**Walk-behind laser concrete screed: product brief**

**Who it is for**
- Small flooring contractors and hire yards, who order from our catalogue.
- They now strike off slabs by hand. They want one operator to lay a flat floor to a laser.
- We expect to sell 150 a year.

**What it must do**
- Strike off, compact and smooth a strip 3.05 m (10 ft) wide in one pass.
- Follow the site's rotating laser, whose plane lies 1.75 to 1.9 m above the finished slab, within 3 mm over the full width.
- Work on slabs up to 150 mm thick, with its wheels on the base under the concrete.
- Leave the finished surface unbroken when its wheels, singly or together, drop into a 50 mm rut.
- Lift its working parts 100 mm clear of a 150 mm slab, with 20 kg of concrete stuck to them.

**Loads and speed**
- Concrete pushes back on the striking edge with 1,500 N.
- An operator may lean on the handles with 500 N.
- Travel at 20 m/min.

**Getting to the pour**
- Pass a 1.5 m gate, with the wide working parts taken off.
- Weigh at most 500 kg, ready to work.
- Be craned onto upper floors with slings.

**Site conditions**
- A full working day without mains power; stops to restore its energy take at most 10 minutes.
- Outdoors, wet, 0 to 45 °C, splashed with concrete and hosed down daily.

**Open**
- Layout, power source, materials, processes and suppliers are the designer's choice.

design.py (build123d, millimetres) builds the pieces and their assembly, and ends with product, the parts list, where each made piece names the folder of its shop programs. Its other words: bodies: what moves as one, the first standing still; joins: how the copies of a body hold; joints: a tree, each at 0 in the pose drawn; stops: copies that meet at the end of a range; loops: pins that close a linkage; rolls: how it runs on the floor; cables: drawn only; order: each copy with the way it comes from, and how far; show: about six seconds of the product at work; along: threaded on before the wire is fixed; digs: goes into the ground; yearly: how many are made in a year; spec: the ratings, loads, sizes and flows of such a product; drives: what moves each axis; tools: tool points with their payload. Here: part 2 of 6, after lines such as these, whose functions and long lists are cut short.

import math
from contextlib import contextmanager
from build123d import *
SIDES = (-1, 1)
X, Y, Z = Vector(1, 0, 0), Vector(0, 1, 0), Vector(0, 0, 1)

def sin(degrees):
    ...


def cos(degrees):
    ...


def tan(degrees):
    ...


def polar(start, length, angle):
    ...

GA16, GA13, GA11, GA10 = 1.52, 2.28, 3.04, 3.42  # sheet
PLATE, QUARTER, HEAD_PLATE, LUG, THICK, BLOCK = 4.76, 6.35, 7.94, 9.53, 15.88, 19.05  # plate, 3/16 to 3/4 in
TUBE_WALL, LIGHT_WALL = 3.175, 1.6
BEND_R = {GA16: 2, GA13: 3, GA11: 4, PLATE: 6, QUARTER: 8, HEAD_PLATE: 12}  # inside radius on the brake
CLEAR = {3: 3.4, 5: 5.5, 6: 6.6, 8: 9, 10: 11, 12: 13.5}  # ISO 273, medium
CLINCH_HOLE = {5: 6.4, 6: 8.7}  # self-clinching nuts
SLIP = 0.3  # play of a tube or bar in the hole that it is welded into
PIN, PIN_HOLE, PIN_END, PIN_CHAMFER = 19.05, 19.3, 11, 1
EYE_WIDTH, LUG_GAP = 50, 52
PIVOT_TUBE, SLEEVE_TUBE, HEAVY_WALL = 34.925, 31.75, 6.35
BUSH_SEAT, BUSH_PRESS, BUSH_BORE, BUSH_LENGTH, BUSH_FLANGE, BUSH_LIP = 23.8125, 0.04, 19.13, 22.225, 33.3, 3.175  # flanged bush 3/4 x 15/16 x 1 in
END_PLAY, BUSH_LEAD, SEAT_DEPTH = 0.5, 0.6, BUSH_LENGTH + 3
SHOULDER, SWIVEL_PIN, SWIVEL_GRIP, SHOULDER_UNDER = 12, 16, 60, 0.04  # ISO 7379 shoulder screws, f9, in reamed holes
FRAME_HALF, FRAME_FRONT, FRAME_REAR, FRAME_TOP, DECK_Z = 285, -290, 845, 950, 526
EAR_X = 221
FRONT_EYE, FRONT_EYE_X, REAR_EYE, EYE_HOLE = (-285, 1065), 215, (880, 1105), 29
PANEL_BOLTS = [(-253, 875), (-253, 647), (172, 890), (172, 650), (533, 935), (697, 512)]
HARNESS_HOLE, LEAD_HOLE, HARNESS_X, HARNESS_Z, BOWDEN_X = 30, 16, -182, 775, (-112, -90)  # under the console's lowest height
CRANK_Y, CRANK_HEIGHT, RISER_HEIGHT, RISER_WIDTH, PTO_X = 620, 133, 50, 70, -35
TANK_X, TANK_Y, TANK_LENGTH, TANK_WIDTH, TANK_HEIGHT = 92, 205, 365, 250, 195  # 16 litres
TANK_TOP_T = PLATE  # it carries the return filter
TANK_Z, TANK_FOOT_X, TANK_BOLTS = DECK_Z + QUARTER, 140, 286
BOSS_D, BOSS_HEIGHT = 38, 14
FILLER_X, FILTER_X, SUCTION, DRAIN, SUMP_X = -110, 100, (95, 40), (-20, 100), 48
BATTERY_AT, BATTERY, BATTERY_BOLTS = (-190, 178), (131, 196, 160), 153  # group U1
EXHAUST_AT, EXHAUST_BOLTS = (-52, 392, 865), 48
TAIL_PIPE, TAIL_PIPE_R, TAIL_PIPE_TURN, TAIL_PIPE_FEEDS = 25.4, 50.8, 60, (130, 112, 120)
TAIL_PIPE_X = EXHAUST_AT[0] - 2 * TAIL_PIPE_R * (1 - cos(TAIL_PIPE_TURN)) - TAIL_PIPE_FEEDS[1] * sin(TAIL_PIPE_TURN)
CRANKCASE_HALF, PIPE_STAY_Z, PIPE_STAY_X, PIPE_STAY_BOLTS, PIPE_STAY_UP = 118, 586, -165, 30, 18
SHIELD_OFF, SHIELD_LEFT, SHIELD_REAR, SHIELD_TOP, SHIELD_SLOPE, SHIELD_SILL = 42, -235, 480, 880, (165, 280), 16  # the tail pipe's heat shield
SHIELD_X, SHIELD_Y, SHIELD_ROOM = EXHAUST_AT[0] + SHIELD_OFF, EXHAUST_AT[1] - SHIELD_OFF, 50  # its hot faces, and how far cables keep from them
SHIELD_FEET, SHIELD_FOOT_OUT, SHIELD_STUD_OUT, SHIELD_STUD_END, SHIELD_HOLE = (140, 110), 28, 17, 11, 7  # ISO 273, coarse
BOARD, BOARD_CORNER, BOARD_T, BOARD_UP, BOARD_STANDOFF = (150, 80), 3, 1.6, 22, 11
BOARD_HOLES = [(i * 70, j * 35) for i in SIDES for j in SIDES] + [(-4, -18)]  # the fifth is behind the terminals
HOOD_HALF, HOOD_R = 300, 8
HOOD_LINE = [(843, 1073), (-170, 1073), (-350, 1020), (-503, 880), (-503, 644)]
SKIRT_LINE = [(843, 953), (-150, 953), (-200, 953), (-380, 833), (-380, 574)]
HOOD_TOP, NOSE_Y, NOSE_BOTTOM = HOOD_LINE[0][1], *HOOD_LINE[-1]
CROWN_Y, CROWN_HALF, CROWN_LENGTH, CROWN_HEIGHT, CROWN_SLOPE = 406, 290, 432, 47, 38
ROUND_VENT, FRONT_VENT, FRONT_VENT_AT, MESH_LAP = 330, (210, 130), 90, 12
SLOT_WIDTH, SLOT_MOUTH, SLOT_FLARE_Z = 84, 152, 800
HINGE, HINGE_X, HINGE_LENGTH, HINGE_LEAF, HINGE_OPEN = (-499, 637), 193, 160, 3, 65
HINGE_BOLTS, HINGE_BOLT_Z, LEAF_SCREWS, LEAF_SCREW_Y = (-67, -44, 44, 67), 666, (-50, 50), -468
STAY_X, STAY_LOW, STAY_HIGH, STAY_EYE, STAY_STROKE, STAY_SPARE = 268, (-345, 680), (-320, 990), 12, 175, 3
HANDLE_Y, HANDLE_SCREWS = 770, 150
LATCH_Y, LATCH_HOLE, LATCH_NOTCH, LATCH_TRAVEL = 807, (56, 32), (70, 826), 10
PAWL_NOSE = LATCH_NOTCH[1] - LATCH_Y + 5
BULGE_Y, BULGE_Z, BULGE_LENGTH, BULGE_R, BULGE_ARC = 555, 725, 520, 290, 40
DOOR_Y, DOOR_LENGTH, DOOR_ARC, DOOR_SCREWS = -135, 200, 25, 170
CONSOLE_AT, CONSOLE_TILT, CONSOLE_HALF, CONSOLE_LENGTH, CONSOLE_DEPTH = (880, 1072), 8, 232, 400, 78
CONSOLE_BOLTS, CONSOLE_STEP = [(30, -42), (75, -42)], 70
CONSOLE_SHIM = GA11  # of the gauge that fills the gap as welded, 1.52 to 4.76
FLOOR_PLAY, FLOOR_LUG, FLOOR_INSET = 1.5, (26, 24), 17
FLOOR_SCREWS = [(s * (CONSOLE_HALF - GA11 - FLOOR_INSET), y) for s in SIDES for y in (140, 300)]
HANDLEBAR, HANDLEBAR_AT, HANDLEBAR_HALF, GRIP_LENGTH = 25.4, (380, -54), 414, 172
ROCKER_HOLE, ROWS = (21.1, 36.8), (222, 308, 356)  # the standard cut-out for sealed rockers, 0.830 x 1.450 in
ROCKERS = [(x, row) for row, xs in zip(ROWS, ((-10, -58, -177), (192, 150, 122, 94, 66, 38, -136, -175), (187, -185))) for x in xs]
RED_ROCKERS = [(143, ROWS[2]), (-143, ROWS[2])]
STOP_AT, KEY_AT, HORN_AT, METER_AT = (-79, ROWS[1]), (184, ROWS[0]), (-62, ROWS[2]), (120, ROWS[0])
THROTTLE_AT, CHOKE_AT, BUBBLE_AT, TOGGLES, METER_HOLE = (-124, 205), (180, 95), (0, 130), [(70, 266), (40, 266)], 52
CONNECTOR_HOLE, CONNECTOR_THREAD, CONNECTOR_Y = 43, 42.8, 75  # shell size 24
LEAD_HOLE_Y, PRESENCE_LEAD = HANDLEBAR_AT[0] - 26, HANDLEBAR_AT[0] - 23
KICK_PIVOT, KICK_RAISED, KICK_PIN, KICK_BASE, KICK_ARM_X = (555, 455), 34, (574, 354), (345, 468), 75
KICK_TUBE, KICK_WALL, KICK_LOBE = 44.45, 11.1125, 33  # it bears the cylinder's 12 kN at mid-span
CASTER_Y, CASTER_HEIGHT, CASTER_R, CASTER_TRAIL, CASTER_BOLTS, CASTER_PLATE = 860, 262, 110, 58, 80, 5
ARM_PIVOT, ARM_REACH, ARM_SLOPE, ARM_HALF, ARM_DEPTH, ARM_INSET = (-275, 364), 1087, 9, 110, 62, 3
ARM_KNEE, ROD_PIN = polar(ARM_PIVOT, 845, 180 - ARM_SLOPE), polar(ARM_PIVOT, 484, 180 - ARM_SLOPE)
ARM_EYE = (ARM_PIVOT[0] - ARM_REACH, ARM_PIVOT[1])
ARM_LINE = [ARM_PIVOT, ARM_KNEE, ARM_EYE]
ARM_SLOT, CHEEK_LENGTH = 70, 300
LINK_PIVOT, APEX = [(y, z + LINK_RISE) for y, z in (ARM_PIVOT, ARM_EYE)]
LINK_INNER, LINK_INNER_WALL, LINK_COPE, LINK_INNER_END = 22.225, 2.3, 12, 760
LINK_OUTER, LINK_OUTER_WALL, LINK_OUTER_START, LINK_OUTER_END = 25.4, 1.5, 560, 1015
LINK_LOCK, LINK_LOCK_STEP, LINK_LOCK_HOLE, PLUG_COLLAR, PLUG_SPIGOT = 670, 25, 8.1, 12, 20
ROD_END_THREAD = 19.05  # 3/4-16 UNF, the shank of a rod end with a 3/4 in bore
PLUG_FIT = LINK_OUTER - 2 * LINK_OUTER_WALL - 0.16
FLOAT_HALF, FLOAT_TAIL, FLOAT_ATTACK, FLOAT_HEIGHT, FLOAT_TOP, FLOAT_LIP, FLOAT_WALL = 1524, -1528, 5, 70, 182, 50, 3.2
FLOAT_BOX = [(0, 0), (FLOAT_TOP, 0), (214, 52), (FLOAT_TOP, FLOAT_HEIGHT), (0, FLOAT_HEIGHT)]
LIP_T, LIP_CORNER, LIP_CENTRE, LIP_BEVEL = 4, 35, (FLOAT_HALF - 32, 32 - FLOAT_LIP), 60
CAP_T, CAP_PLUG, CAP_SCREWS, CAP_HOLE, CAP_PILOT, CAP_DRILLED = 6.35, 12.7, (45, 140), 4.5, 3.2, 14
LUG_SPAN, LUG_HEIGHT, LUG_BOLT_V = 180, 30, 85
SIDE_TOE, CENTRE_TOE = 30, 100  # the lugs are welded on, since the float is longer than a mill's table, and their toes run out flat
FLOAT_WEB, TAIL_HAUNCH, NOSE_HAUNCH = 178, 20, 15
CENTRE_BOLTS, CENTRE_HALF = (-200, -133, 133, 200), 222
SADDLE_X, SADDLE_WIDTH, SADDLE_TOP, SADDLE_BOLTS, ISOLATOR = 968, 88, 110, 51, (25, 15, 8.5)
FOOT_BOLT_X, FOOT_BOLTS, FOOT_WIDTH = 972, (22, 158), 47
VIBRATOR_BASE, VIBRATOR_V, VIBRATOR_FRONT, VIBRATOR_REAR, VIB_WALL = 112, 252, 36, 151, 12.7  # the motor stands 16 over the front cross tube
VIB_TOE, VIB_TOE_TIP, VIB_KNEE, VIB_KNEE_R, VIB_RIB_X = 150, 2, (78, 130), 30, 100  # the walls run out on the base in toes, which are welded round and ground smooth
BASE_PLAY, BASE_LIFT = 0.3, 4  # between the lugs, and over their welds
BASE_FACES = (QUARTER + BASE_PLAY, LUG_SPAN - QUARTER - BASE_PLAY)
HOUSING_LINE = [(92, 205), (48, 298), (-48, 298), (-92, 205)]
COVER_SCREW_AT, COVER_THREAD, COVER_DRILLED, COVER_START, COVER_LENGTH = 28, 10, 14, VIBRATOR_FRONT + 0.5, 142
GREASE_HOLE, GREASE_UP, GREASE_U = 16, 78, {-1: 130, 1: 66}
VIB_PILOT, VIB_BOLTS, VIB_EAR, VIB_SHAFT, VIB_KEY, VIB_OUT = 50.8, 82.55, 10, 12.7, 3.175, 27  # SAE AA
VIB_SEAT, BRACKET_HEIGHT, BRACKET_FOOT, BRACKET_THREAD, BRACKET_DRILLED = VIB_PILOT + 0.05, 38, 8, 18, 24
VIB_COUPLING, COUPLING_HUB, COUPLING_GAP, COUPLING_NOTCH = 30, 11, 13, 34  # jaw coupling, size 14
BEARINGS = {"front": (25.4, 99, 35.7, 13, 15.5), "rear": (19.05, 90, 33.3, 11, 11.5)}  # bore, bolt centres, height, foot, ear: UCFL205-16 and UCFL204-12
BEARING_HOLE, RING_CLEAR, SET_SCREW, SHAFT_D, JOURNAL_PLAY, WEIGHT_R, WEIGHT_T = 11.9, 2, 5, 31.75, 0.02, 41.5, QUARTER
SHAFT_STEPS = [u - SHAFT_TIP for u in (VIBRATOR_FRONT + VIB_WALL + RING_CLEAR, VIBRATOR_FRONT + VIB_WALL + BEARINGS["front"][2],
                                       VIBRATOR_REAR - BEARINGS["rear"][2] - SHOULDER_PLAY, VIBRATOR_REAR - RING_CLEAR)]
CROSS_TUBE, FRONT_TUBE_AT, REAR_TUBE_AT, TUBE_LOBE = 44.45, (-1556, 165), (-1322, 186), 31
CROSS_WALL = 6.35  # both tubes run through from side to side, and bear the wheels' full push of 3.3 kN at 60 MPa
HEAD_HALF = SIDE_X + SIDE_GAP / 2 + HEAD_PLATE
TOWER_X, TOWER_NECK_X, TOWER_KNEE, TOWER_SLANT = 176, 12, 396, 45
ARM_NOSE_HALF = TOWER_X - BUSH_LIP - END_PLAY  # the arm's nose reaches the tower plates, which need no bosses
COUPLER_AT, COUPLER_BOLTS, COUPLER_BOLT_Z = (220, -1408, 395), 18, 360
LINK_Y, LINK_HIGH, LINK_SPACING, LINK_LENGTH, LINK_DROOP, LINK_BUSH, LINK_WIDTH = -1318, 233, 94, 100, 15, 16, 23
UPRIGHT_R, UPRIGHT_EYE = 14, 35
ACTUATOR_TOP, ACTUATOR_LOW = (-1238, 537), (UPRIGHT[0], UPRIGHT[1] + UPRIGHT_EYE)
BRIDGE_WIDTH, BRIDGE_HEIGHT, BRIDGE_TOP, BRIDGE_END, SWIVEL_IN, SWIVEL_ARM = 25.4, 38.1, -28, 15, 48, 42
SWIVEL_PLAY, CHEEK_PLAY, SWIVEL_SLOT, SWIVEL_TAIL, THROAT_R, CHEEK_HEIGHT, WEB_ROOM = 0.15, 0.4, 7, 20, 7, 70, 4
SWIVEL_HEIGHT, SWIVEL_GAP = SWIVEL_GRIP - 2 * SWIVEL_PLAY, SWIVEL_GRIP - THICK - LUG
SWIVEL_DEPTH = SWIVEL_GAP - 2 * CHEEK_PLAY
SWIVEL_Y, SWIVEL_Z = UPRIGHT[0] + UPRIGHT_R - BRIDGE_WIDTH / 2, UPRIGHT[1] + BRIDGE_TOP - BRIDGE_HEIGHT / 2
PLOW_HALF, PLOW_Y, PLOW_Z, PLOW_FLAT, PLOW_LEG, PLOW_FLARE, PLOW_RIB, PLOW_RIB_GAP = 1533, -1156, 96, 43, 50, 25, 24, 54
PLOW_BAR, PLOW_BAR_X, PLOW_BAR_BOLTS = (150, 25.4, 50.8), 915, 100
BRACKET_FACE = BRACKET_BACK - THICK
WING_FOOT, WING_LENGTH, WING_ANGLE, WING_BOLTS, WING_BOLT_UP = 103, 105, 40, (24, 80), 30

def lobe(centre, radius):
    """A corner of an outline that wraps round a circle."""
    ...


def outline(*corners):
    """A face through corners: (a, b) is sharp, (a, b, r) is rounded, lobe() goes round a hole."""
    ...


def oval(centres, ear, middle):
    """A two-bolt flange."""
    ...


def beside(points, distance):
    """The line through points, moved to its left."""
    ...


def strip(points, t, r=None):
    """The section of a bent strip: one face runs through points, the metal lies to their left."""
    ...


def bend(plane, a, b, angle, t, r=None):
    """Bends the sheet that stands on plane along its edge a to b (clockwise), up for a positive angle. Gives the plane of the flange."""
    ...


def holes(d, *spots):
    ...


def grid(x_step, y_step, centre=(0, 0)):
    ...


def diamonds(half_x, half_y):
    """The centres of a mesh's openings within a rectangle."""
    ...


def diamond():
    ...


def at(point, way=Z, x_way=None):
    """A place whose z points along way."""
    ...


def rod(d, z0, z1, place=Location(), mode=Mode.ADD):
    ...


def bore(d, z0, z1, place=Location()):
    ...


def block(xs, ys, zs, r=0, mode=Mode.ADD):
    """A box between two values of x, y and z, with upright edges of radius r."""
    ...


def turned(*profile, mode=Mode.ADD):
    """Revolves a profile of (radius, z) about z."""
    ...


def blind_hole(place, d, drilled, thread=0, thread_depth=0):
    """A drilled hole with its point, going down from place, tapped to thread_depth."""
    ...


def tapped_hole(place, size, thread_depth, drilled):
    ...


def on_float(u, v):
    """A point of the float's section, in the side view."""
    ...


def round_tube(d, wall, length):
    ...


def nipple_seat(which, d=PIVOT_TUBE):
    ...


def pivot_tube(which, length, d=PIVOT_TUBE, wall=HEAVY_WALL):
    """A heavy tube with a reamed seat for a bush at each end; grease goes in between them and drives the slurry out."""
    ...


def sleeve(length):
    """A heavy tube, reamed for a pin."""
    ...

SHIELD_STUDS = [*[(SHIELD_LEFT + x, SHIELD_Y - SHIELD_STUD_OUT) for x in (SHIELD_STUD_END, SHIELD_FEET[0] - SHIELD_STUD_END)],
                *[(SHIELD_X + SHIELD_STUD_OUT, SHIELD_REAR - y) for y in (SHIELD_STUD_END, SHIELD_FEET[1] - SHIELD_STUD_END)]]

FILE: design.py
# ================================================================ kickstand
def make_kickstand_tube():
    return pivot_tube("kickstand", 2 * (FRAME_HALF - BUSH_LIP - END_PLAY), KICK_TUBE, KICK_WALL)


def make_kickstand_arm():
    with BuildPart() as p:
        with BuildSketch(Plane.YZ):
            add(outline(lobe(KICK_PIVOT, KICK_LOBE), (690, 296, 60), (CASTER_Y - 70, CASTER_HEIGHT - 6, 20), (CASTER_Y + 65, CASTER_HEIGHT - 6, 6),
                        (CASTER_Y + 65, CASTER_HEIGHT + 30, 12), (CASTER_Y - 60, CASTER_HEIGHT + 38, 40), (720, 342, 60)))
            holes(KICK_TUBE + SLIP, KICK_PIVOT)
        extrude(amount=QUARTER / 2, both=True)
    return p.part


def make_kickstand_lever():
    with BuildPart() as p:
        with BuildSketch(Plane.YZ):
            add(outline(lobe(KICK_PIVOT, KICK_LOBE), lobe(KICK_PIN, 21)))
            holes(KICK_TUBE + SLIP, KICK_PIVOT)
            holes(PIN_HOLE, KICK_PIN)
        extrude(amount=LUG / 2, both=True)
    return p.part


def make_caster_platform():
    with BuildPart() as p:
        with BuildSketch():
            Rectangle(2 * KICK_ARM_X, 120)
            holes(CLEAR[8], *grid(CASTER_BOLTS, CASTER_BOLTS))
        extrude(amount=QUARTER)
    return p.part


# ================================================================ oil tank, tail pipe, battery and board
def make_tank_bottom():
    """The bottom and both ends; it nests in the tank top."""
    half, inside, top = TANK_LENGTH / 2 - 4, TANK_WIDTH / 2 - TANK_TOP_T, TANK_HEIGHT - TANK_TOP_T
    with BuildPart() as p:
        extrude(Plane.XZ * strip([(-half, top), (-half, 0), (half, 0), (half, top)], GA11), inside, both=True)
        fillet(p.edges().filter_by(Axis.X).group_by(Axis.Z)[-1], BEND_R[TANK_TOP_T])
        bore(BOSS_D - 10, 0, GA11, Pos(SUMP_X, 0, 0))
    return p.part


def make_tank_top():
    half = TANK_WIDTH / 2
    with BuildPart() as p:
        extrude(Plane.YZ * strip([(half, 0), (half, TANK_HEIGHT), (-half, TANK_HEIGHT), (-half, 0)], TANK_TOP_T), TANK_LENGTH / 2, both=True)
        for x in (FILLER_X, FILTER_X):
            bore(24, -TANK_TOP_T, 0, Pos(x, 0, TANK_HEIGHT))
        for x, z in (SUCTION, DRAIN):
            bore(24, -TANK_TOP_T, 0, at((x, half, z), Y))
    return p.part


def make_tank_foot():
    with BuildPart() as p:
        with BuildSketch():
            RectangleRounded(40, TANK_BOLTS + 24, 6)
            holes(CLEAR[6], *grid(0, TANK_BOLTS))
        extrude(amount=QUARTER)
    return p.part


def weld_boss(thread):
    """A flat-faced port to ISO 9974-1."""
    with BuildPart() as p:
        turned((thread / 2, 0), (BOSS_D / 2, 0), (BOSS_D / 2, BOSS_HEIGHT - 1), (BOSS_D / 2 - 1, BOSS_HEIGHT), (thread / 2, BOSS_HEIGHT))
    return p.part


def make_tank_boss():
    return weld_boss(22)


def make_drain_boss():
    return weld_boss(14)


def make_tail_pipe():
    """Leads the exhaust round the cylinder and down through the deck."""
    back, corners = TAIL_PIPE_R * tan(TAIL_PIPE_TURN / 2), [(0, 0)]
    for feed, bends, angle in zip(TAIL_PIPE_FEEDS, (1, 2, 1), (-90, -90 - TAIL_PIPE_TURN, -90)):
        corners.append(polar(corners[-1], feed + bends * back, angle))
    with BuildPart() as p:
        with BuildLine(Plane.XZ):
            FilletPolyline(*corners, radius=TAIL_PIPE_R)
        with BuildSketch():
            Circle(TAIL_PIPE / 2)
            Circle(TAIL_PIPE / 2 - LIGHT_WALL, mode=Mode.SUBTRACT)
        sweep()
    return p.part


def make_exhaust_flange():
    with BuildPart() as p:
        with BuildSketch():
            add(Rot(0, 0, 90) * oval(EXHAUST_BOLTS, 11, 20))
            holes(TAIL_PIPE + SLIP, (0, 0))
            holes(CLEAR[8], *grid(0, EXHAUST_BOLTS))
        extrude(amount=-QUARTER)
    return p.part


def make_tail_pipe_stay():
    """Ties the pipe's low end to the crankcase; it is thin, and gives way as the hot pipe grows. Its origin is on the pipe's axis."""
    outside, half = BEND_R[GA16] + GA16, PIPE_STAY_BOLTS / 2 + 12
    middle, face = PIPE_STAY_X - TAIL_PIPE_X, CRANK_Y - CRANKCASE_HALF - EXHAUST_AT[1]
    left, right = [(middle + s * half, face - outside) for s in SIDES]
    with BuildPart() as p:
        with BuildSketch():
            add(outline(lobe((0, 0), TAIL_PIPE / 2 + 9), right, left))
            holes(TAIL_PIPE + SLIP, (0, 0))
        extrude(amount=GA16)
        with BuildSketch(bend(Plane.XY, left, right, 90, GA16)):
            add(outline((0, 0), (2 * half, 0), (2 * half, PIPE_STAY_UP + 8, 6), (0, PIPE_STAY_UP + 8, 6)))
            holes(CLEAR[8], *grid(PIPE_STAY_BOLTS, 0, (half, PIPE_STAY_UP - outside)))
        extrude(amount=GA16)
    return p.part


def make_heat_shield():
    """Bright sheet that screens cables, hoses and battery from the tail pipe and its flange."""
    r, (front_foot, side_foot), front = BEND_R[GA11], SHIELD_FEET, Plane((0, SHIELD_Y, 0), X, -Y)
    low, sill, corner, depth, toe = DECK_Z + r + GA11, DECK_Z + SHIELD_SILL, SHIELD_X - r, SHIELD_REAR - SHIELD_Y - r, SHIELD_FOOT_OUT - r - GA11
    with BuildPart() as p:
        with BuildSketch(front):
            add(outline((SHIELD_LEFT, low), (SHIELD_LEFT, SHIELD_TOP - SHIELD_SLOPE[1], 20), (SHIELD_LEFT + SHIELD_SLOPE[0], SHIELD_TOP, 20), (corner, SHIELD_TOP),
                        (corner, sill), (SHIELD_LEFT + front_foot, sill, 6), (SHIELD_LEFT + front_foot, low)))
        extrude(amount=GA11)
        side = bend(front, (corner, SHIELD_TOP), (corner, sill), -90, GA11)
        with BuildSketch(side):
            add(outline((0, 0), (SHIELD_TOP - sill, 0), (SHIELD_TOP - sill, depth - side_foot, 6), (SHIELD_TOP - low, depth - side_foot), (SHIELD_TOP - low, depth), (0, depth, 20)))
        extrude(amount=GA11)
        for wall, a, b in ((front, (SHIELD_LEFT + front_foot, low), (SHIELD_LEFT, low)), (side, (SHIELD_TOP - low, depth), (SHIELD_TOP - low, depth - side_foot))):
            with BuildSketch(bend(wall, a, b, 90, GA11)):
                add(outline((0, 0), (math.dist(a, b), 0), (math.dist(a, b), toe, 6), (0, toe, 6)))
            extrude(amount=GA11)
        for spot in SHIELD_STUDS:
            bore(SHIELD_HOLE, 0, GA11, Pos(*spot, DECK_Z))
    return p.part


def make_battery_tray():
    """A rim round the battery's foot, tapped for its two bolts."""
    with BuildPart() as p:
        with BuildSketch():
            RectangleRounded(BATTERY_BOLTS + 18, BATTERY[1] + 24, 10)
            RectangleRounded(BATTERY[0] + 1, BATTERY[1] + 1, 5, mode=Mode.SUBTRACT)
            holes(6, *grid(BATTERY_BOLTS, 0))
        extrude(amount=QUARTER)
    return p.part


def make_battery_bar():
    with BuildPart() as p:
        with BuildSketch():
            RectangleRounded(BATTERY_BOLTS + 22, 30, 6)
            holes(CLEAR[6], *grid(BATTERY_BOLTS, 0))
        extrude(amount=QUARTER)
    return p.part


def make_relay_board():
    with BuildPart() as p:
        with BuildSketch():
            RectangleRounded(*BOARD, BOARD_CORNER)
            holes(3.2, *BOARD_HOLES)
        extrude(amount=BOARD_T)
    return p.part


# ================================================================ hood and side panels
def hood_facet(i, inset=0):
    """The plane of a facet of the hood, inset under its skin: x across, y toward the operator from its rear corner, z outward."""
    rear, front = Vector(0, *HOOD_LINE[i]), Vector(0, *HOOD_LINE[i + 1])
    return Plane(rear, X, X.cross(rear - front)).offset(-inset)


def make_hood():
    """One sheet: four facets, each with its skirts; the seams between the skirts are welded."""
    outside, seam = HOOD_R + GA13, 0.4
    flat, roots = HOOD_HALF - outside, beside(HOOD_LINE, outside)
    with BuildPart() as p:
        extrude(Plane.YZ * strip(HOOD_LINE, GA13, HOOD_R), flat, both=True)
        for i in range(4):
            facet = hood_facet(i, GA13)
            rear, front = (facet.to_local_coords(Vector(0, *root)).Y for root in roots[i:i + 2])
            rear, front = rear - seam * (i > 0), front + seam * (i < 3)
            bend(facet, (flat, rear), (flat, front), -90, GA13, HOOD_R)
            bend(facet, (-flat, front), (-flat, rear), -90, GA13, HOOD_R)
            top = [facet.from_local_coords((0, y, -HOOD_R)) for y in (rear, front)]
            low = [Vector(0, *SKIRT_LINE[i + 1]) + facet.y_dir * (seam * (i < 3)), Vector(0, *SKIRT_LINE[i]) - facet.y_dir * (seam * (i > 0))]
            with BuildSketch(Plane.YZ.offset(HOOD_HALF - GA13), Plane.YZ.offset(-HOOD_HALF)):
                add(outline(*[(v.Y, v.Z) for v in top + low]))
            extrude(amount=GA13)
        with BuildSketch(Plane.XY.offset(HOOD_TOP)):
            with Locations((0, CROWN_Y)):
                RectangleRounded(2 * CROWN_HALF - 90, CROWN_LENGTH + 60, 30)
            with Locations(*grid(HANDLE_SCREWS, 0, (0, HANDLE_Y))):
                Circle(CLEAR[6] / 2)
            with Locations((0, LATCH_Y)):
                Rectangle(*LATCH_HOLE)
                Rectangle(2 * PAWL_HALF + 1, PAWL_NOSE + 0.5, align=(Align.CENTER, Align.MIN))  # lets the pawl's tip in
        extrude(amount=-GA13, mode=Mode.SUBTRACT)
        with BuildSketch(hood_facet(1)):
            with Locations((0, -FRONT_VENT_AT)):
                RectangleRounded(*FRONT_VENT, 12)
            with Locations(*grid(2 * FRONT_EYE_X, 0, (0, -FRONT_VENT_AT))):
                RectangleRounded(24, 140, 6)
        extrude(amount=-GA13, mode=Mode.SUBTRACT)
        knee = hood_facet(2).to_local_coords(Vector(0, *HOOD_LINE[3])).Y
        with BuildSketch(hood_facet(2).offset(1)):
            with Locations((0, knee - 20)):
                RectangleRounded(SLOT_WIDTH, 140, 36)
        extrude(amount=-20, mode=Mode.SUBTRACT)
        with BuildSketch(Plane.XZ.offset(-NOSE_Y)):
            half = [(SLOT_MOUTH / 2, NOSE_BOTTOM), (SLOT_WIDTH / 2, SLOT_FLARE_Z), (SLOT_WIDTH / 2, HOOD_LINE[3][1])]
            add(outline(*half, *[(-x, z) for x, z in half[::-1]]))
            with Locations(*[(s * HINGE_X + x, HINGE_BOLT_Z) for s in SIDES for x in HINGE_BOLTS]):
                Circle(CLEAR[8] / 2)
        extrude(amount=-8, mode=Mode.SUBTRACT)
    return p.part


def make_hood_crown():
    """The raised deck over the engine; its top face is z = 0."""
    outside, top = HOOD_R + GA13, Plane.XY.offset(-GA13)
    half_x, half_y = CROWN_HALF - outside, CROWN_LENGTH / 2 - outside * tan(CROWN_SLOPE / 2)
    skirt = CROWN_HEIGHT - outside
    slope = (CROWN_HEIGHT - GA13 - HOOD_R * (1 - cos(CROWN_SLOPE))) / sin(CROWN_SLOPE)
    run = CROWN_HEIGHT / tan(CROWN_SLOPE)
    with BuildPart() as p:
        with BuildSketch(top):
            Rectangle(2 * half_x, 2 * half_y)
            Circle(ROUND_VENT / 2, mode=Mode.SUBTRACT)
        extrude(amount=GA13)
        for s in SIDES:
            with BuildSketch(bend(top, (s * half_x, s * half_y), (s * half_x, -s * half_y), -90, GA13, HOOD_R)):
                add(outline((0, 0), (2 * half_y, 0), (2 * half_y + 15, 0.5), (2 * half_y + run, skirt), (-run, skirt), (-15, 0.5)))
            extrude(amount=GA13)
            with BuildSketch(bend(top, (-s * half_x, s * half_y), (s * half_x, s * half_y), -CROWN_SLOPE, GA13, HOOD_R)):
                add(outline((0, 0), (2 * half_x, 0), (2 * half_x + HOOD_R - 0.4, 10), (2 * half_x + HOOD_R - 0.4, slope), (0.4 - HOOD_R, slope), (0.4 - HOOD_R, 10)))
            extrude(amount=GA13)
    return p.part


def make_round_mesh():
    with BuildPart() as p:
        with BuildSketch():
            Circle(ROUND_VENT / 2 + MESH_LAP)
            with Locations(*[spot for spot in diamonds(ROUND_VENT / 2, ROUND_VENT / 2) if math.hypot(*spot) < ROUND_VENT / 2 - 8]):
                add(diamond(), mode=Mode.SUBTRACT)
        extrude(amount=-GA16)
    return p.part


def make_front_mesh():
    with BuildPart() as p:
        with BuildSketch():
            RectangleRounded(FRONT_VENT[0] + 2 * MESH_LAP, FRONT_VENT[1] + 2 * MESH_LAP, 10)
            with Locations(*diamonds(FRONT_VENT[0] / 2 + 4, FRONT_VENT[1] / 2 + 4)):
                add(diamond(), mode=Mode.SUBTRACT)
        extrude(amount=-GA16)
    return p.part


def stay_lug(eye, *foot):
    """Carries one end of the hood's gas spring."""
    with BuildPart() as p:
        with BuildSketch(Plane.YZ):
            add(outline(*foot, lobe(eye, 12)))
            holes(6, eye)
        extrude(amount=LUG)
    return p.part


def make_frame_stay_lug():
    return stay_lug(STAY_LOW, *[(STAY_LOW[0] + s * 22, HINGE[1] + HINGE_LEAF + QUARTER) for s in SIDES])


def make_hood_stay_lug():
    foot = [hood_facet(1, GA13).from_local_coords((0, y)) for y in (-132, -178)]
    return stay_lug(STAY_HIGH, *[(point.Y, point.Z) for point in foot])


def make_side_panel():
    with BuildPart() as p:
        with BuildSketch(Plane.YZ):
            add(outline((843, 963, 5), (-205, 963, 10), (-390, 840, 10), (-390, 575, 10), (-360, 560, 10), (330, 560, 30), (430, 495, 30), (770, 495, 30), (843, 560, 20)))
            with Locations((BULGE_Y, BULGE_Z)):
                RectangleRounded(BULGE_LENGTH - 30, 2 * BULGE_R * sin(BULGE_ARC) - 30, 20, mode=Mode.SUBTRACT)
            holes(CLEAR[8], *PANEL_BOLTS)
        extrude(amount=GA13 / 2, both=True)
    return p.part


def rolled(radius, arc, y, length):
    """Sheet rolled about y, arc degrees to each side of x."""
    section = Plane.XY * outline((radius, y - length / 2), (radius + GA13, y - length / 2), (radius + GA13, y + length / 2), (radius, y + length / 2))
    return Solid.revolve(section.rotate(Axis.Y, -arc), 2 * arc, Axis.Y)


def on_bulge(y, up):
    """A plane on the bulge, up along its arc from the crown."""
    way = X.rotate(Axis.Y, -math.degrees(up / BULGE_R))
    return Plane(way * BULGE_R + Y * y, Y, way)


def make_bulge():
    """Makes room for the engine's starter and for the pump; its axis is y."""
    with BuildPart() as p:
        add(rolled(BULGE_R, BULGE_ARC, 0, BULGE_LENGTH))
        extrude([on_bulge(110 + y, up) * diamond() for y, up in diamonds(112, 128)], 2 * GA13, both=True, mode=Mode.SUBTRACT)
        revolve((Plane.XY * outline(*[(BULGE_R + i * 5, DOOR_Y + j * 65) for i, j in ((-1, -1), (1, -1), (1, 1), (-1, 1))])).rotate(Axis.Y, 5 - DOOR_ARC),
                Axis.Y, 2 * DOOR_ARC - 10, mode=Mode.SUBTRACT)
        for s in SIDES:
            bore(CLINCH_HOLE[5], -5, 5, Location(on_bulge(DOOR_Y + s * DOOR_SCREWS / 2, 0)))
    return p.part


def make_service_door():
    with BuildPart() as p:
        add(rolled(BULGE_R + GA13, DOOR_ARC, DOOR_Y, DOOR_LENGTH))
        for s in SIDES:
            bore(CLEAR[5], -5, 10, Location(on_bulge(DOOR_Y + s * DOOR_SCREWS / 2, 0)))
    return p.part


def make_bulge_end():
    with BuildPart() as p:
        with BuildSketch(Plane.XZ):
            with BuildLine():
                tips = [polar((0, 0), BULGE_R, s * BULGE_ARC) for s in SIDES]
                ThreePointArc(tips[0], (BULGE_R, 0), tips[1])
                Line(*tips)
            make_face()
        extrude(amount=GA13 / 2, both=True)
    return p.part


# ================================================================ console: x across, y toward the operator, its top face z = 0
def make_console():
    outside, top = BEND_R[GA11] + GA11, Plane.XY.offset(-GA11)
    half, wall, lap = CONSOLE_HALF - outside, CONSOLE_DEPTH - outside, BEND_R[GA11] - 0.3
    corners = [(-half, outside), (-half, CONSOLE_LENGTH - outside), (half, CONSOLE_LENGTH - outside), (half, outside)]
    with BuildPart() as p:
        with BuildSketch(top):
            add(outline(*corners))
            with Locations(*ROCKERS, *RED_ROCKERS):
                Rectangle(*ROCKER_HOLE, mode=Mode.SUBTRACT)
            holes(22.4, STOP_AT, KEY_AT, HORN_AT)  # IEC 60947-5-1
            holes(12.4, THROTTLE_AT, CHOKE_AT, *TOGGLES)
            holes(METER_HOLE, METER_AT)
        extrude(amount=GA11)
        for a, b in zip(corners, corners[1:] + corners[:1]):
            length = math.dist(a, b)
            with BuildSketch(bend(top, a, b, -90, GA11)):
                add(outline((0, 0), (length, 0), (length + lap, lap), (length + lap, wall), (-lap, wall), (-lap, lap)))
            extrude(amount=GA11)
        with BuildSketch(Plane.YZ):
            with Locations(HANDLEBAR_AT):
                Circle((HANDLEBAR + SLIP) / 2)
            with Locations(*CONSOLE_BOLTS):
                Circle(CLEAR[10] / 2)
        extrude(amount=CONSOLE_HALF, both=True, mode=Mode.SUBTRACT)
        bore(LEAD_HOLE, -GA11, 0, at((CONSOLE_HALF, LEAD_HOLE_Y, HANDLEBAR_AT[1]), X))
    return p.part

def make_console_floor():
    """Closes the console from below."""
    with BuildPart() as p:
        with BuildSketch(Plane.XY.offset(-CONSOLE_DEPTH)):
            with Locations((0, CONSOLE_LENGTH / 2)):
                RectangleRounded(2 * (CONSOLE_HALF - GA11 - FLOOR_PLAY), CONSOLE_LENGTH - 2 * (GA11 + FLOOR_PLAY), 3)
            holes(CONNECTOR_HOLE, (HARNESS_X, CONNECTOR_Y))
            holes(LEAD_HOLE, THROTTLE_AT, CHOKE_AT)
            holes(CLEAR[6], *FLOOR_SCREWS)  # a size up, for the welded lugs
        extrude(amount=GA11)
    return p.part


def make_floor_lug():
    """Stands in from the console's wall for a screw of the floor, which is its origin."""
    tip, half = FLOOR_INSET - FLOOR_LUG[0], FLOOR_LUG[1] / 2
    with BuildPart() as p:
        with BuildSketch():
            add(outline((FLOOR_INSET, -half), (FLOOR_INSET, half), (tip, half, 6), (tip, -half, 6)))
            holes(5, (0, 0))
        extrude(amount=QUARTER)
    return p.part


def make_console_shim():
    """Slips in between console and upright, and is x = 0 at its middle."""
    (front, level), (rear, _) = CONSOLE_BOLTS
    with BuildPart() as p:
        with BuildSketch(Plane.YZ):
            add(outline(lobe((front, level), 15), lobe((rear, level), 15)))
            holes(CLEAR[10], *CONSOLE_BOLTS)
        extrude(amount=CONSOLE_SHIM / 2, both=True)
    return p.part


def make_handlebar():
    return round_tube(HANDLEBAR, TUBE_WALL, 2 * HANDLEBAR_HALF)


# ================================================================ lift arm and top link
def make_arm_side():
    upper, lower = beside(ARM_LINE, -ARM_DEPTH / 2), beside(ARM_LINE, ARM_DEPTH / 2)
    with BuildPart() as p:
        with BuildSketch(Plane.YZ):
            add(outline(lobe(ARM_PIVOT, ARM_DEPTH / 2), (*upper[1], 15), lobe(ARM_EYE, ARM_DEPTH / 2), (*lower[1], 15)))
            holes(PIVOT_TUBE + SLIP, ARM_PIVOT, ARM_EYE)
            holes(PIN_HOLE, ROD_PIN)
        extrude(amount=PLATE / 2, both=True)
    return p.part


def arm_leg(i):
    """The plane through a leg of the arm: x across, y back from its front end, z up."""
    rear, front = Vector(0, *ARM_LINE[i]), Vector(0, *ARM_LINE[i + 1])
    return Plane(front, X, X.cross(rear - front))


def make_arm_top():
    with BuildPart() as p:
        extrude(Plane.YZ * strip(beside(ARM_LINE, ARM_INSET - ARM_DEPTH / 2), GA13), ARM_HALF - PLATE, both=True)
        with BuildSketch(arm_leg(0)):
            with Locations((0, math.dist(ARM_KNEE, ROD_PIN) + 90)):
                RectangleRounded(ARM_SLOT, 250, 25)  # the lift cylinder dips in here
        extrude(amount=ARM_DEPTH, mode=Mode.SUBTRACT)
        bore(34, 0, ARM_DEPTH, Location(arm_leg(1)) * Pos(0, 62, 0))
    return p.part


def make_arm_bottom():
    """Closes the arm's box, with drains at both of its low ends."""
    with BuildPart() as p:
        extrude(Plane.YZ * strip(beside(ARM_LINE, ARM_DEPTH / 2 - ARM_INSET - GA16), GA16), ARM_HALF - PLATE, both=True)
        for leg, y in ((0, math.dist(ARM_KNEE, ARM_PIVOT) - 30), (1, 30)):
            for s in SIDES:
                bore(20, -ARM_DEPTH, 0, Location(arm_leg(leg)) * Pos(s * 80, y, 0))
    return p.part


def make_arm_cheek():
    """Stands between the arm's top and bottom beside the slot, and carries a sleeve's inner end."""
    inside = ARM_DEPTH / 2 - ARM_INSET
    with BuildPart() as p:
        with BuildSketch(Plane.YZ):
            add(outline(*[(s * CHEEK_LENGTH / 2, z, 3) for s, z in ((-1, GA16 - inside), (1, GA16 - inside), (1, inside - GA13), (-1, inside - GA13))]))
            holes(SLEEVE_TUBE + SLIP, (0, 0))
        extrude(amount=PLATE / 2, both=True)
    return p.part


def make_arm_tube():
    return pivot_tube("arm", 2 * (EAR_X - BUSH_LIP - END_PLAY))


def make_arm_nose_tube():
    return pivot_tube("nose", 2 * ARM_NOSE_HALF)


def make_arm_sleeve():
    return sleeve(ARM_HALF - PLATE - LUG_GAP / 2)


def make_link_eye():
    with BuildPart() as p:
        add(sleeve(EYE_WIDTH))
        bore(6, -SLEEVE_TUBE / 2, 0, nipple_seat("link", SLEEVE_TUBE))
    return p.part


def make_link_inner():
    """The top link's rear tube, coped to lie on its eye all round; z runs from the link's pivot."""
    with BuildPart() as p:
        rod(LINK_INNER, LINK_COPE, LINK_INNER_END)
        bore(SLEEVE_TUBE, -LINK_INNER, LINK_INNER, at((0, 0, 0), X))
        bore(LINK_INNER - 2 * LINK_INNER_WALL, 0, LINK_INNER_END)
        for step in (-1, 0, 1):
            bore(LINK_LOCK_HOLE, -LINK_OUTER, LINK_OUTER, at(Z * (LINK_LOCK + step * LINK_LOCK_STEP), X))
    return p.part


def make_link_outer():
    with BuildPart() as p:
        rod(LINK_OUTER, LINK_OUTER_START, LINK_OUTER_END)
        bore(LINK_OUTER - 2 * LINK_OUTER_WALL, LINK_OUTER_START, LINK_OUTER_END)
        bore(LINK_LOCK_HOLE, -LINK_OUTER, LINK_OUTER, at(Z * LINK_LOCK, X))
    return p.part


def make_link_plug():
    """Tapped for the rod end that trims the float's attack angle."""
    spigot, inside = PLUG_FIT / 2, ROD_END_THREAD / 2
    with BuildPart() as p:
        turned((inside, -PLUG_SPIGOT), (spigot - 0.6, -PLUG_SPIGOT), (spigot, 0.6 - PLUG_SPIGOT), (spigot, 0), (LINK_OUTER / 2, 0), (LINK_OUTER / 2, PLUG_COLLAR), (inside, PLUG_COLLAR))
    return p.part


# ================================================================ float and vibrator: x along the float, y is u, z is v
def main_cell(play, r):
    """The hollow between the float's tail wall and its web."""
    (back, front), (low, high) = [(FLOAT_WALL + play, far - play) for far in (FLOAT_WEB, FLOAT_HEIGHT - FLOAT_WALL)]
    haunches = [(front, high - NOSE_HAUNCH), (front - NOSE_HAUNCH, high), (back + TAIL_HAUNCH, high), (back, high - TAIL_HAUNCH)]
    return outline(*[(*point, r) for point in [(back, low), (front, low), *haunches]])


def nose_cell():
    heel, nose, shoulder = beside(FLOAT_BOX, FLOAT_WALL)[1:4]
    return outline((shoulder[0], heel[1] + (shoulder[0] - heel[0]) * (nose[1] - heel[1]) / (nose[0] - heel[0]), 2), (*nose, 2), (*shoulder, 2))


def float_section():
    """A two-cell extrusion with a trailing lip."""
    with BuildSketch() as section:
        add(outline((-FLOAT_LIP, 0), *[(*point, 4) for point in FLOAT_BOX[1:]], (0, LIP_T, 3), (-FLOAT_LIP, LIP_T)))
        add([main_cell(0, 2), nose_cell()], mode=Mode.SUBTRACT)
    return section.face()


def make_float():
    with BuildPart() as p:
        extrude(Plane.YZ * float_section(), FLOAT_HALF, both=True)
        ground = Plane.XZ * outline((LIP_CORNER, 0), (2 * LIP_CORNER, 0), (2 * LIP_CORNER, LIP_T), (LIP_CORNER - LIP_T / tan(LIP_BEVEL), LIP_T))
        for s in SIDES:
            with Locations(Pos(s * LIP_CENTRE[0], LIP_CENTRE[1], 0) * Rot(0, 0, 45 * s - 135)):
                add(Solid.revolve(ground, 90, Axis.Z), mode=Mode.SUBTRACT)  # a ground corner
            for u in CAP_SCREWS:
                bore(CAP_HOLE, -FLOAT_WALL, 0, Pos(s * (FLOAT_HALF - CAP_PLUG / 2), u, FLOAT_HEIGHT))
    return p.part


def cap_outline():
    return outline(*[(*point, 4) for point in FLOAT_BOX])


def cap_plug():
    return main_cell(0.2, 3)


def make_right_cap():
    with BuildPart() as p:
        extrude(Plane.YZ * cap_outline(), CAP_T, dir=X)
        extrude(Plane.YZ * cap_plug(), CAP_PLUG, dir=-X)
        for u in CAP_SCREWS:
            blind_hole(Pos(-CAP_PLUG / 2, u, FLOAT_HEIGHT - FLOAT_WALL), CAP_PILOT, CAP_DRILLED)
    return p.part


def make_left_cap():
    with BuildPart() as p:
        add(mirror(make_right_cap(), Plane.YZ, mode=Mode.PRIVATE))
    return p.part


def float_lug(half, toe, hole, bolts):
    """A rib on the float, whose ends sweep down into long, thin toes."""
    with BuildPart() as p:
        with BuildSketch(Plane.XZ):
            foot, top = FLOAT_HEIGHT, FLOAT_HEIGHT + LUG_HEIGHT
            side = [(half + toe, foot), (half + toe, foot + 1.5), (half, foot + 1.5 + toe / 12, 15), (half, top, 5)]
            add(outline(*side, *[(-c[0], *c[1:]) for c in side[::-1]]))
            holes(hole, *[(x, LUG_BOLT_V) for x in bolts])
        extrude(amount=QUARTER / 2, both=True)
    return p.part


def make_side_lug():
    return float_lug(SADDLE_WIDTH / 2, SIDE_TOE, CLEAR[8], (-SADDLE_BOLTS / 2, SADDLE_BOLTS / 2))


def make_centre_lug():
    return float_lug(CENTRE_HALF, CENTRE_TOE, CLEAR[10], CENTRE_BOLTS)


SADDLE_FACES = (-ISOLATOR[1] - PLATE, LUG_SPAN + ISOLATOR[1] + PLATE)


def make_saddle():
    """Straddles two lugs of the float, on four isolators."""
    tail, nose = SADDLE_FACES
    with BuildPart() as p:
        extrude(Plane.YZ * strip([(nose, FLOAT_HEIGHT), (nose, SADDLE_TOP), (tail, SADDLE_TOP), (tail, FLOAT_HEIGHT)], PLATE), SADDLE_WIDTH / 2, both=True)
        fillet(p.edges().filter_by(Axis.Y).group_by(Axis.Z)[0], 8)
        for s in SIDES:
            bore(CLEAR[8], tail, nose, at((s * SADDLE_BOLTS / 2, 0, LUG_BOLT_V), Y))
        for u in FOOT_BOLTS:
            bore(CLEAR[8], -PLATE, 0, Pos(FOOT_BOLT_X - SADDLE_X, u, SADDLE_TOP))
    return p.part


def make_vibrator_base():
    (tail, nose), low = BASE_FACES, FLOAT_HEIGHT + BASE_LIFT
    with BuildPart() as p:
        extrude(Plane.YZ * strip([(nose, low), (nose, VIBRATOR_BASE), (tail, VIBRATOR_BASE), (tail, low)], QUARTER), CENTRE_HALF, both=True)
        for x in CENTRE_BOLTS:
            bore(CLEAR[10], tail, nose, at((x, 0, LUG_BOLT_V), Y))
    return p.part


def make_vibrator_rib():
    """Lies in the base under the toes of both walls."""
    tail, nose, top, corner = BASE_FACES[0] + QUARTER, BASE_FACES[1] - QUARTER, VIBRATOR_BASE - QUARTER, BEND_R[QUARTER] + 1
    with BuildPart() as p:
        with BuildSketch(Plane.YZ):
            add(outline((tail, top - 30), (nose, top - 30), (nose, top, corner), (tail, top, corner)))
        extrude(amount=VIB_WALL / 2, both=True)
    return p.part


def make_vibrator_floor():
    """Closes the housing under the weights against fingers and concrete."""
    half, level = HOUSING_LINE[0]
    with BuildPart() as p:
        block((1.5 - half, half - 1.5), (VIBRATOR_FRONT + VIB_WALL, VIBRATOR_REAR), (level - GA11, level), 2)
    return p.part


def bearing_bolts(which):
    return grid(BEARINGS[which][1], 0, (0, VIBRATOR_V))


def on_housing(s, u, out=0, up=COVER_SCREW_AT):
    """A place on a sloping side of the vibrator's housing."""
    low, high = (Vector(s * x, u, v) for x, v in HOUSING_LINE[:2])
    along = (high - low).normalized()
    way = Y.cross(along) * s
    return at(low + along * up + way * out, way)


def bearing_plate(which):
    side = [(VIB_TOE, VIBRATOR_BASE), (VIB_TOE, VIBRATOR_BASE + VIB_TOE_TIP), (*VIB_KNEE, VIB_KNEE_R), HOUSING_LINE[0], (*HOUSING_LINE[1], BEND_R[GA13])]
    with BuildPart() as p:
        with BuildSketch(Plane.XZ):
            add(outline(*side, *[(-x, *rest) for x, *rest in side[::-1]]))
            holes(CLEAR[10], *bearing_bolts(which))
        extrude(amount=-VIB_WALL)
        for s in SIDES:
            tapped_hole(on_housing(s, VIB_WALL / 2), 5, COVER_THREAD, COVER_DRILLED)
    return p.part


def make_motor_wall():
    """The shaft's coupling drops into its notch."""
    with BuildPart() as p:
        add(bearing_plate("front"))
        with BuildSketch(Plane.XZ):
            add(outline(lobe((0, VIBRATOR_V), COUPLING_NOTCH / 2), *[(s * COUPLING_NOTCH / 2, HOUSING_LINE[1][1]) for s in SIDES[::-1]]))
        extrude(amount=-VIB_WALL, mode=Mode.SUBTRACT)
    return p.part


def make_bearing_wall():
    return bearing_plate("rear")


def bracket_foot():
    ear = BEARINGS["front"][1] / 2
    return outline(lobe((ear, 0), 13), lobe((14, 44), 11), lobe((-14, 44), 11), lobe((-ear, 0), 13), lobe((-14, -44), 11), lobe((14, -44), 11))


def bracket_neck():
    return Rot(0, 0, 90) * oval(VIB_BOLTS, VIB_EAR, 34)


def make_motor_bracket():
    """Stands the motor off the wall and houses its coupling; z = 0 is the motor's face."""
    with BuildPart() as p:
        extrude(bracket_neck(), BRACKET_HEIGHT, dir=-Z)
        extrude(Pos(0, 0, -BRACKET_HEIGHT) * bracket_foot(), BRACKET_FOOT, dir=Z)
        bore(VIB_SEAT, -BRACKET_HEIGHT, 0)
        for spot in grid(BEARINGS["front"][1], 0):
            bore(CLEAR[10], -BRACKET_HEIGHT, 0, Pos(*spot))
        for spot in grid(0, VIB_BOLTS):
            tapped_hole(Pos(*spot), 10, BRACKET_THREAD, BRACKET_DRILLED)
    return p.part


def make_vibrator_cover():
    with BuildPart() as p:
        extrude(Plane.XZ.offset(-COVER_START) * strip(HOUSING_LINE[::-1], GA13), COVER_LENGTH, dir=Y)
        for s in SIDES:
            for u in (VIBRATOR_FRONT, VIBRATOR_REAR):
                bore(CLEAR[5], 0, GA13, on_housing(s, u + VIB_WALL / 2))
            bore(GREASE_HOLE, 0, GA13, on_housing(s, GREASE_U[s], up=GREASE_UP))  # plugged; a grease gun reaches each bearing
    return p.part


KEYWAY_FLOOR, KEYWAY_END = (VIB_SHAFT - VIB_KEY) / 2, COUPLING_HUB - VIB_KEY / 2
SHAFT_SEATS = [d - JOURNAL_PLAY for d in (VIB_SHAFT, BEARINGS["front"][0], BEARINGS["rear"][0])]


def make_vibrator_shaft():
    """A keyed stub for the coupling, and a journal each side of the weights."""
    (stub, big, small), (neck, front, rear, end) = [d / 2 for d in SHAFT_SEATS], SHAFT_STEPS
    with BuildPart() as p:
        turned((0, 0), (stub - 0.6, 0), (stub, 0.6), (stub, neck), (big - 0.6, neck), (big, neck + 0.6), (big, front), (SHAFT_D / 2, front), (SHAFT_D / 2, rear),
               (small, rear), (small, end - 0.6), (small - 0.6, end), (0, end))
        with BuildSketch(Plane.YZ.offset(KEYWAY_FLOOR)):
            SlotCenterToCenter(2 * KEYWAY_END, VIB_KEY, rotation=90)
        extrude(amount=VIB_KEY, mode=Mode.SUBTRACT)
    return p.part


def make_eccentric_weight():
    """Two give 1 kN at 4,500 rpm and 1.5 kN at 5,500, which the float's welds bear."""
    with BuildPart() as p:
        with BuildSketch():
            Circle(WEIGHT_R)
            Circle(SHAFT_D / 2, mode=Mode.SUBTRACT)
            split(bisect_by=Plane.YZ)
        extrude(amount=WEIGHT_T / 2, both=True)
    return p.part


# ================================================================ head frame
def make_front_cross_tube():
    return round_tube(CROSS_TUBE, CROSS_WALL, 2 * HEAD_HALF)


def make_rear_cross_tube():
    return round_tube(CROSS_TUBE, CROSS_WALL, 2 * HEAD_HALF)


def make_side_plate():
    high, low = (LINK_Y, LINK_HIGH), (LINK_Y, LINK_HIGH - LINK_SPACING)
    with BuildPart() as p:
        with BuildSketch(Plane.YZ):
            add(outline(lobe(ACTUATOR_TOP, 15), (-1340, 558, 30), (-1418, 202, 25), lobe(FRONT_TUBE_AT, TUBE_LOBE), (*on_float(0, SADDLE_TOP + 1), 6),
                        (*on_float(196, SADDLE_TOP + 1), 6), lobe(low, 15), (-1286, 180, 30), (-1274, 515, 8)))
            holes(CROSS_TUBE + SLIP, FRONT_TUBE_AT, REAR_TUBE_AT)
            holes(SHOULDER, ACTUATOR_TOP, high, low)
        extrude(amount=HEAD_PLATE / 2, both=True)
    return p.part


def make_head_foot():
    with BuildPart() as p:
        with BuildSketch():
            add(outline((0, 2), (FOOT_WIDTH, 2, 10), (FOOT_WIDTH, LUG_SPAN - 2, 10), (0, LUG_SPAN - 2)))
            holes(CLEAR[8], *[(FOOT_BOLT_X - HEAD_HALF, u) for u in FOOT_BOLTS])
        extrude(amount=HEAD_PLATE)
    return p.part


def make_right_tower_plate():
    """Stands on the cross tubes, and is cranked in to the top link."""
    foot, radii = Plane.YZ.offset(TOWER_X), 2 * BEND_R[HEAD_PLATE] + HEAD_PLATE
    slant = (TOWER_X - TOWER_NECK_X - radii * (1 - cos(TOWER_SLANT))) / sin(TOWER_SLANT)
    knee, neck = (-1426, -1314), (-1404, -1326)
    with BuildPart() as p:
        with BuildSketch(foot):
            add(outline((knee[0], TOWER_KNEE), (-1446, 212, 25), lobe(FRONT_TUBE_AT, TUBE_LOBE), lobe(REAR_TUBE_AT, TUBE_LOBE), (knee[1], TOWER_KNEE)))
            holes(CROSS_TUBE + SLIP, FRONT_TUBE_AT, REAR_TUBE_AT)
            holes(PIN_HOLE, ARM_EYE)
            holes(CLEAR[6], *grid(COUPLER_BOLTS, 0, (COUPLER_AT[1], COUPLER_BOLT_Z)))
        extrude(amount=HEAD_PLATE)
        shoulder = bend(foot, (knee[0], TOWER_KNEE), (knee[1], TOWER_KNEE), -TOWER_SLANT, HEAD_PLATE)
        left, right = [(y - knee[0], slant) for y in neck]
        with BuildSketch(shoulder):
            add(outline((0, 0), (knee[1] - knee[0], 0), right, left))
        extrude(amount=HEAD_PLATE)
        head = bend(shoulder, left, right, TOWER_SLANT, HEAD_PLATE)
        apex = (APEX[0] - neck[0], APEX[1] - head.origin.Z)
        with BuildSketch(head):
            add(outline((0, 0), (neck[1] - neck[0], 0), lobe(apex, 32)))
            holes(PIN_HOLE, apex)
        extrude(amount=HEAD_PLATE)
    return p.part


def make_left_tower_plate():
    with BuildPart() as p:
        add(mirror(make_right_tower_plate(), Plane.YZ, mode=Mode.PRIVATE))
    return p.part


def make_coupler_bracket():
    reach = COUPLER_AT[0] - TOWER_X - HEAD_PLATE
    with BuildPart() as p:
        extrude(Plane.XZ * strip([(reach + 19, 0), (0, 0), (0, COUPLER_BOLT_Z - COUPLER_AT[2] - 10)], GA11), 18, both=True)
        bore(22.4, -GA11, 0, Pos(reach, 0, 0))
        for s in SIDES:
            bore(CLEAR[6], 0, GA11, at((0, s * COUPLER_BOLTS / 2, COUPLER_BOLT_Z - COUPLER_AT[2]), X))
    return p.part


# ================================================================ plow and masts
def make_plow_link():
    with BuildPart() as p:
        with BuildSketch(Plane.YZ):
            add(outline(lobe((0, 0), 13), lobe((LINK_LENGTH, 0), 13)))
            holes(LINK_BUSH, (0, 0), (LINK_LENGTH, 0))
        extrude(amount=BLOCK / 2, both=True)
    return p.part


def make_upright_plate():
    """Its origin is the upper link's pin; the notch takes the bridge."""
    back, low = UPRIGHT_R - BRIDGE_WIDTH, BRIDGE_TOP - BRIDGE_HEIGHT
    with BuildPart() as p:
        with BuildSketch(Plane.YZ):
            add(outline(lobe((0, UPRIGHT_EYE), UPRIGHT_R), (-UPRIGHT_R, 0, 20), (-27, BRIDGE_TOP + 6, 12), (-27, low - 6, 12), lobe((0, -LINK_SPACING), UPRIGHT_R),
                        (UPRIGHT_R, low - SLIP), (back - SLIP, low - SLIP), (back - SLIP, BRIDGE_TOP), (UPRIGHT_R, BRIDGE_TOP)))
            holes(SHOULDER, (0, UPRIGHT_EYE), (0, 0), (0, -LINK_SPACING))
        extrude(amount=HEAD_PLATE / 2, both=True)
    return p.part


BRIDGE_ENDS = (-BRIDGE_END, SWIVEL_IN + 20)


def make_bridge():
    """Ties the upright's two plates and carries the swivel."""
    with BuildPart() as p:
        block(BRIDGE_ENDS, (-BRIDGE_WIDTH / 2, BRIDGE_WIDTH / 2), (-BRIDGE_HEIGHT, 0))
        Hole(SWIVEL_PIN / 2)
    return p.part


SWIVEL_BACK = BRACKET_FACE - CHEEK_PLAY - SWIVEL_Y


def swivel_outline(s):
    """A fork that opens outward, to take the bridge."""
    tail, throat, ear, mouth = -SWIVEL_ARM - SWIVEL_TAIL, -BRIDGE_END - THROAT_R, SWIVEL_HEIGHT / 2, BRIDGE_HEIGHT / 2 + SWIVEL_PLAY
    half = [(tail, ear, 3), (BRIDGE_END, ear, 3), (BRIDGE_END, mouth, 1), (throat, mouth, THROAT_R)]
    return Plane.XZ * outline(*[(s * x, z, r) for x, z, r in half], *[(s * x, -z, r) for x, z, r in half[::-1]])


def swivel(s, slot):
    """A universal joint between upright and plow, so that each end of the plow rises by itself."""
    with BuildPart() as p:
        extrude(Pos(0, SWIVEL_BACK, 0) * swivel_outline(s), SWIVEL_DEPTH, dir=-Y)
        Hole(SWIVEL_PIN / 2)
        with BuildSketch(Plane.XZ):
            with Locations((-s * SWIVEL_ARM, 0)):
                SlotCenterToCenter(slot, SWIVEL_PIN) if slot else Circle(SWIVEL_PIN / 2)
        extrude(amount=SWIVEL_DEPTH, both=True, mode=Mode.SUBTRACT)
    return p.part


def make_swivel():
    return swivel(-1, 0)


def make_slotted_swivel():
    return swivel(1, SWIVEL_SLOT)


def on_plow_leg(s, up, out=0):
    """A point (y, z) up the plow's upper (s = 1) or lower leg, out from its working face."""
    return polar(polar((0, s * PLOW_FLAT), up, s * (90 - PLOW_FLARE)), out, -s * PLOW_FLARE)


def plow_section():
    """A dished blade with two ribs on its back; the middle of its working face is the origin."""
    face = [on_plow_leg(-1, PLOW_LEG), (0, -PLOW_FLAT), (0, PLOW_FLAT), on_plow_leg(1, PLOW_LEG)]
    back, gap = beside(face, PLATE), PLOW_RIB_GAP / 2
    rib = [(*back[2], 6), (-PLATE, gap + PLATE, 1.5), (-PLATE - PLOW_RIB, gap + PLATE, 1), (-PLATE - PLOW_RIB, gap, 1), (-PLATE, gap, 1)]
    half = [(*face[2], 4), (*face[3], 1), (*back[3], 1), *rib]
    return outline(*half, *[(y, -z, r) for y, z, r in half[::-1]])


def on_plow(x, s, out=0):
    """The place of a wing bolt on the plow's upper or lower leg."""
    return at((x, *on_plow_leg(s, WING_BOLT_UP, out)), (0, cos(PLOW_FLARE), -s * sin(PLOW_FLARE)))


WING_HOLES = [(end * (PLOW_HALF - x), s) for end in SIDES for x in WING_BOLTS for s in SIDES]
BAR_HOLES = [end * PLOW_BAR_X + s * PLOW_BAR_BOLTS / 2 for end in SIDES for s in SIDES]


def make_plow():
    with BuildPart() as p:
        extrude(Plane.YZ * plow_section(), PLOW_HALF, both=True)
        for x, s in WING_HOLES:
            bore(CLEAR[8], -PLATE, 0, on_plow(x, s))
        for x in BAR_HOLES:
            bore(CLEAR[8], -PLATE, 0, at((x, 0, 0), Y))
    return p.part


def make_wing():
    """Lies in the plow's dish, and turns forward at x = 0 to keep the concrete in; the mitres of its legs are welded."""
    foot = Plane(origin=(0, 0, 0), x_dir=X, z_dir=Y)
    setback = (BEND_R[GA11] + GA11) * tan(PLOW_FLARE / 2)
    half, leg = PLOW_FLAT - setback, PLOW_LEG - setback
    mitre = leg * sin(PLOW_FLARE) * tan(WING_ANGLE / 2)
    with BuildPart() as p:
        blade = bend(foot, (0, half), (0, -half), WING_ANGLE, GA11)
        blade = Plane(blade.from_local_coords((half, 0)), blade.y_dir, blade.z_dir)
        for plane, far in ((foot, -WING_FOOT), (blade, WING_LENGTH)):
            left, right = sorted((0, far))
            with BuildSketch(plane):
                add(outline((left, -half), (right, -half), (right, half), (left, half)))
            extrude(amount=GA11)
            for s in SIDES:
                start, end = (left, right)[::s]
                with BuildSketch(bend(plane, (start, s * half), (end, s * half), PLOW_FLARE, GA11)):
                    add(outline((0, 0), (abs(far), 0), (abs(far) - mitre * (end == 0), leg), (mitre * (start == 0), leg)))
                extrude(amount=GA11)
        for x in WING_BOLTS:
            for s in SIDES:
                bore(CLEAR[8], 0, GA11, on_plow(-x, s))
    return p.part
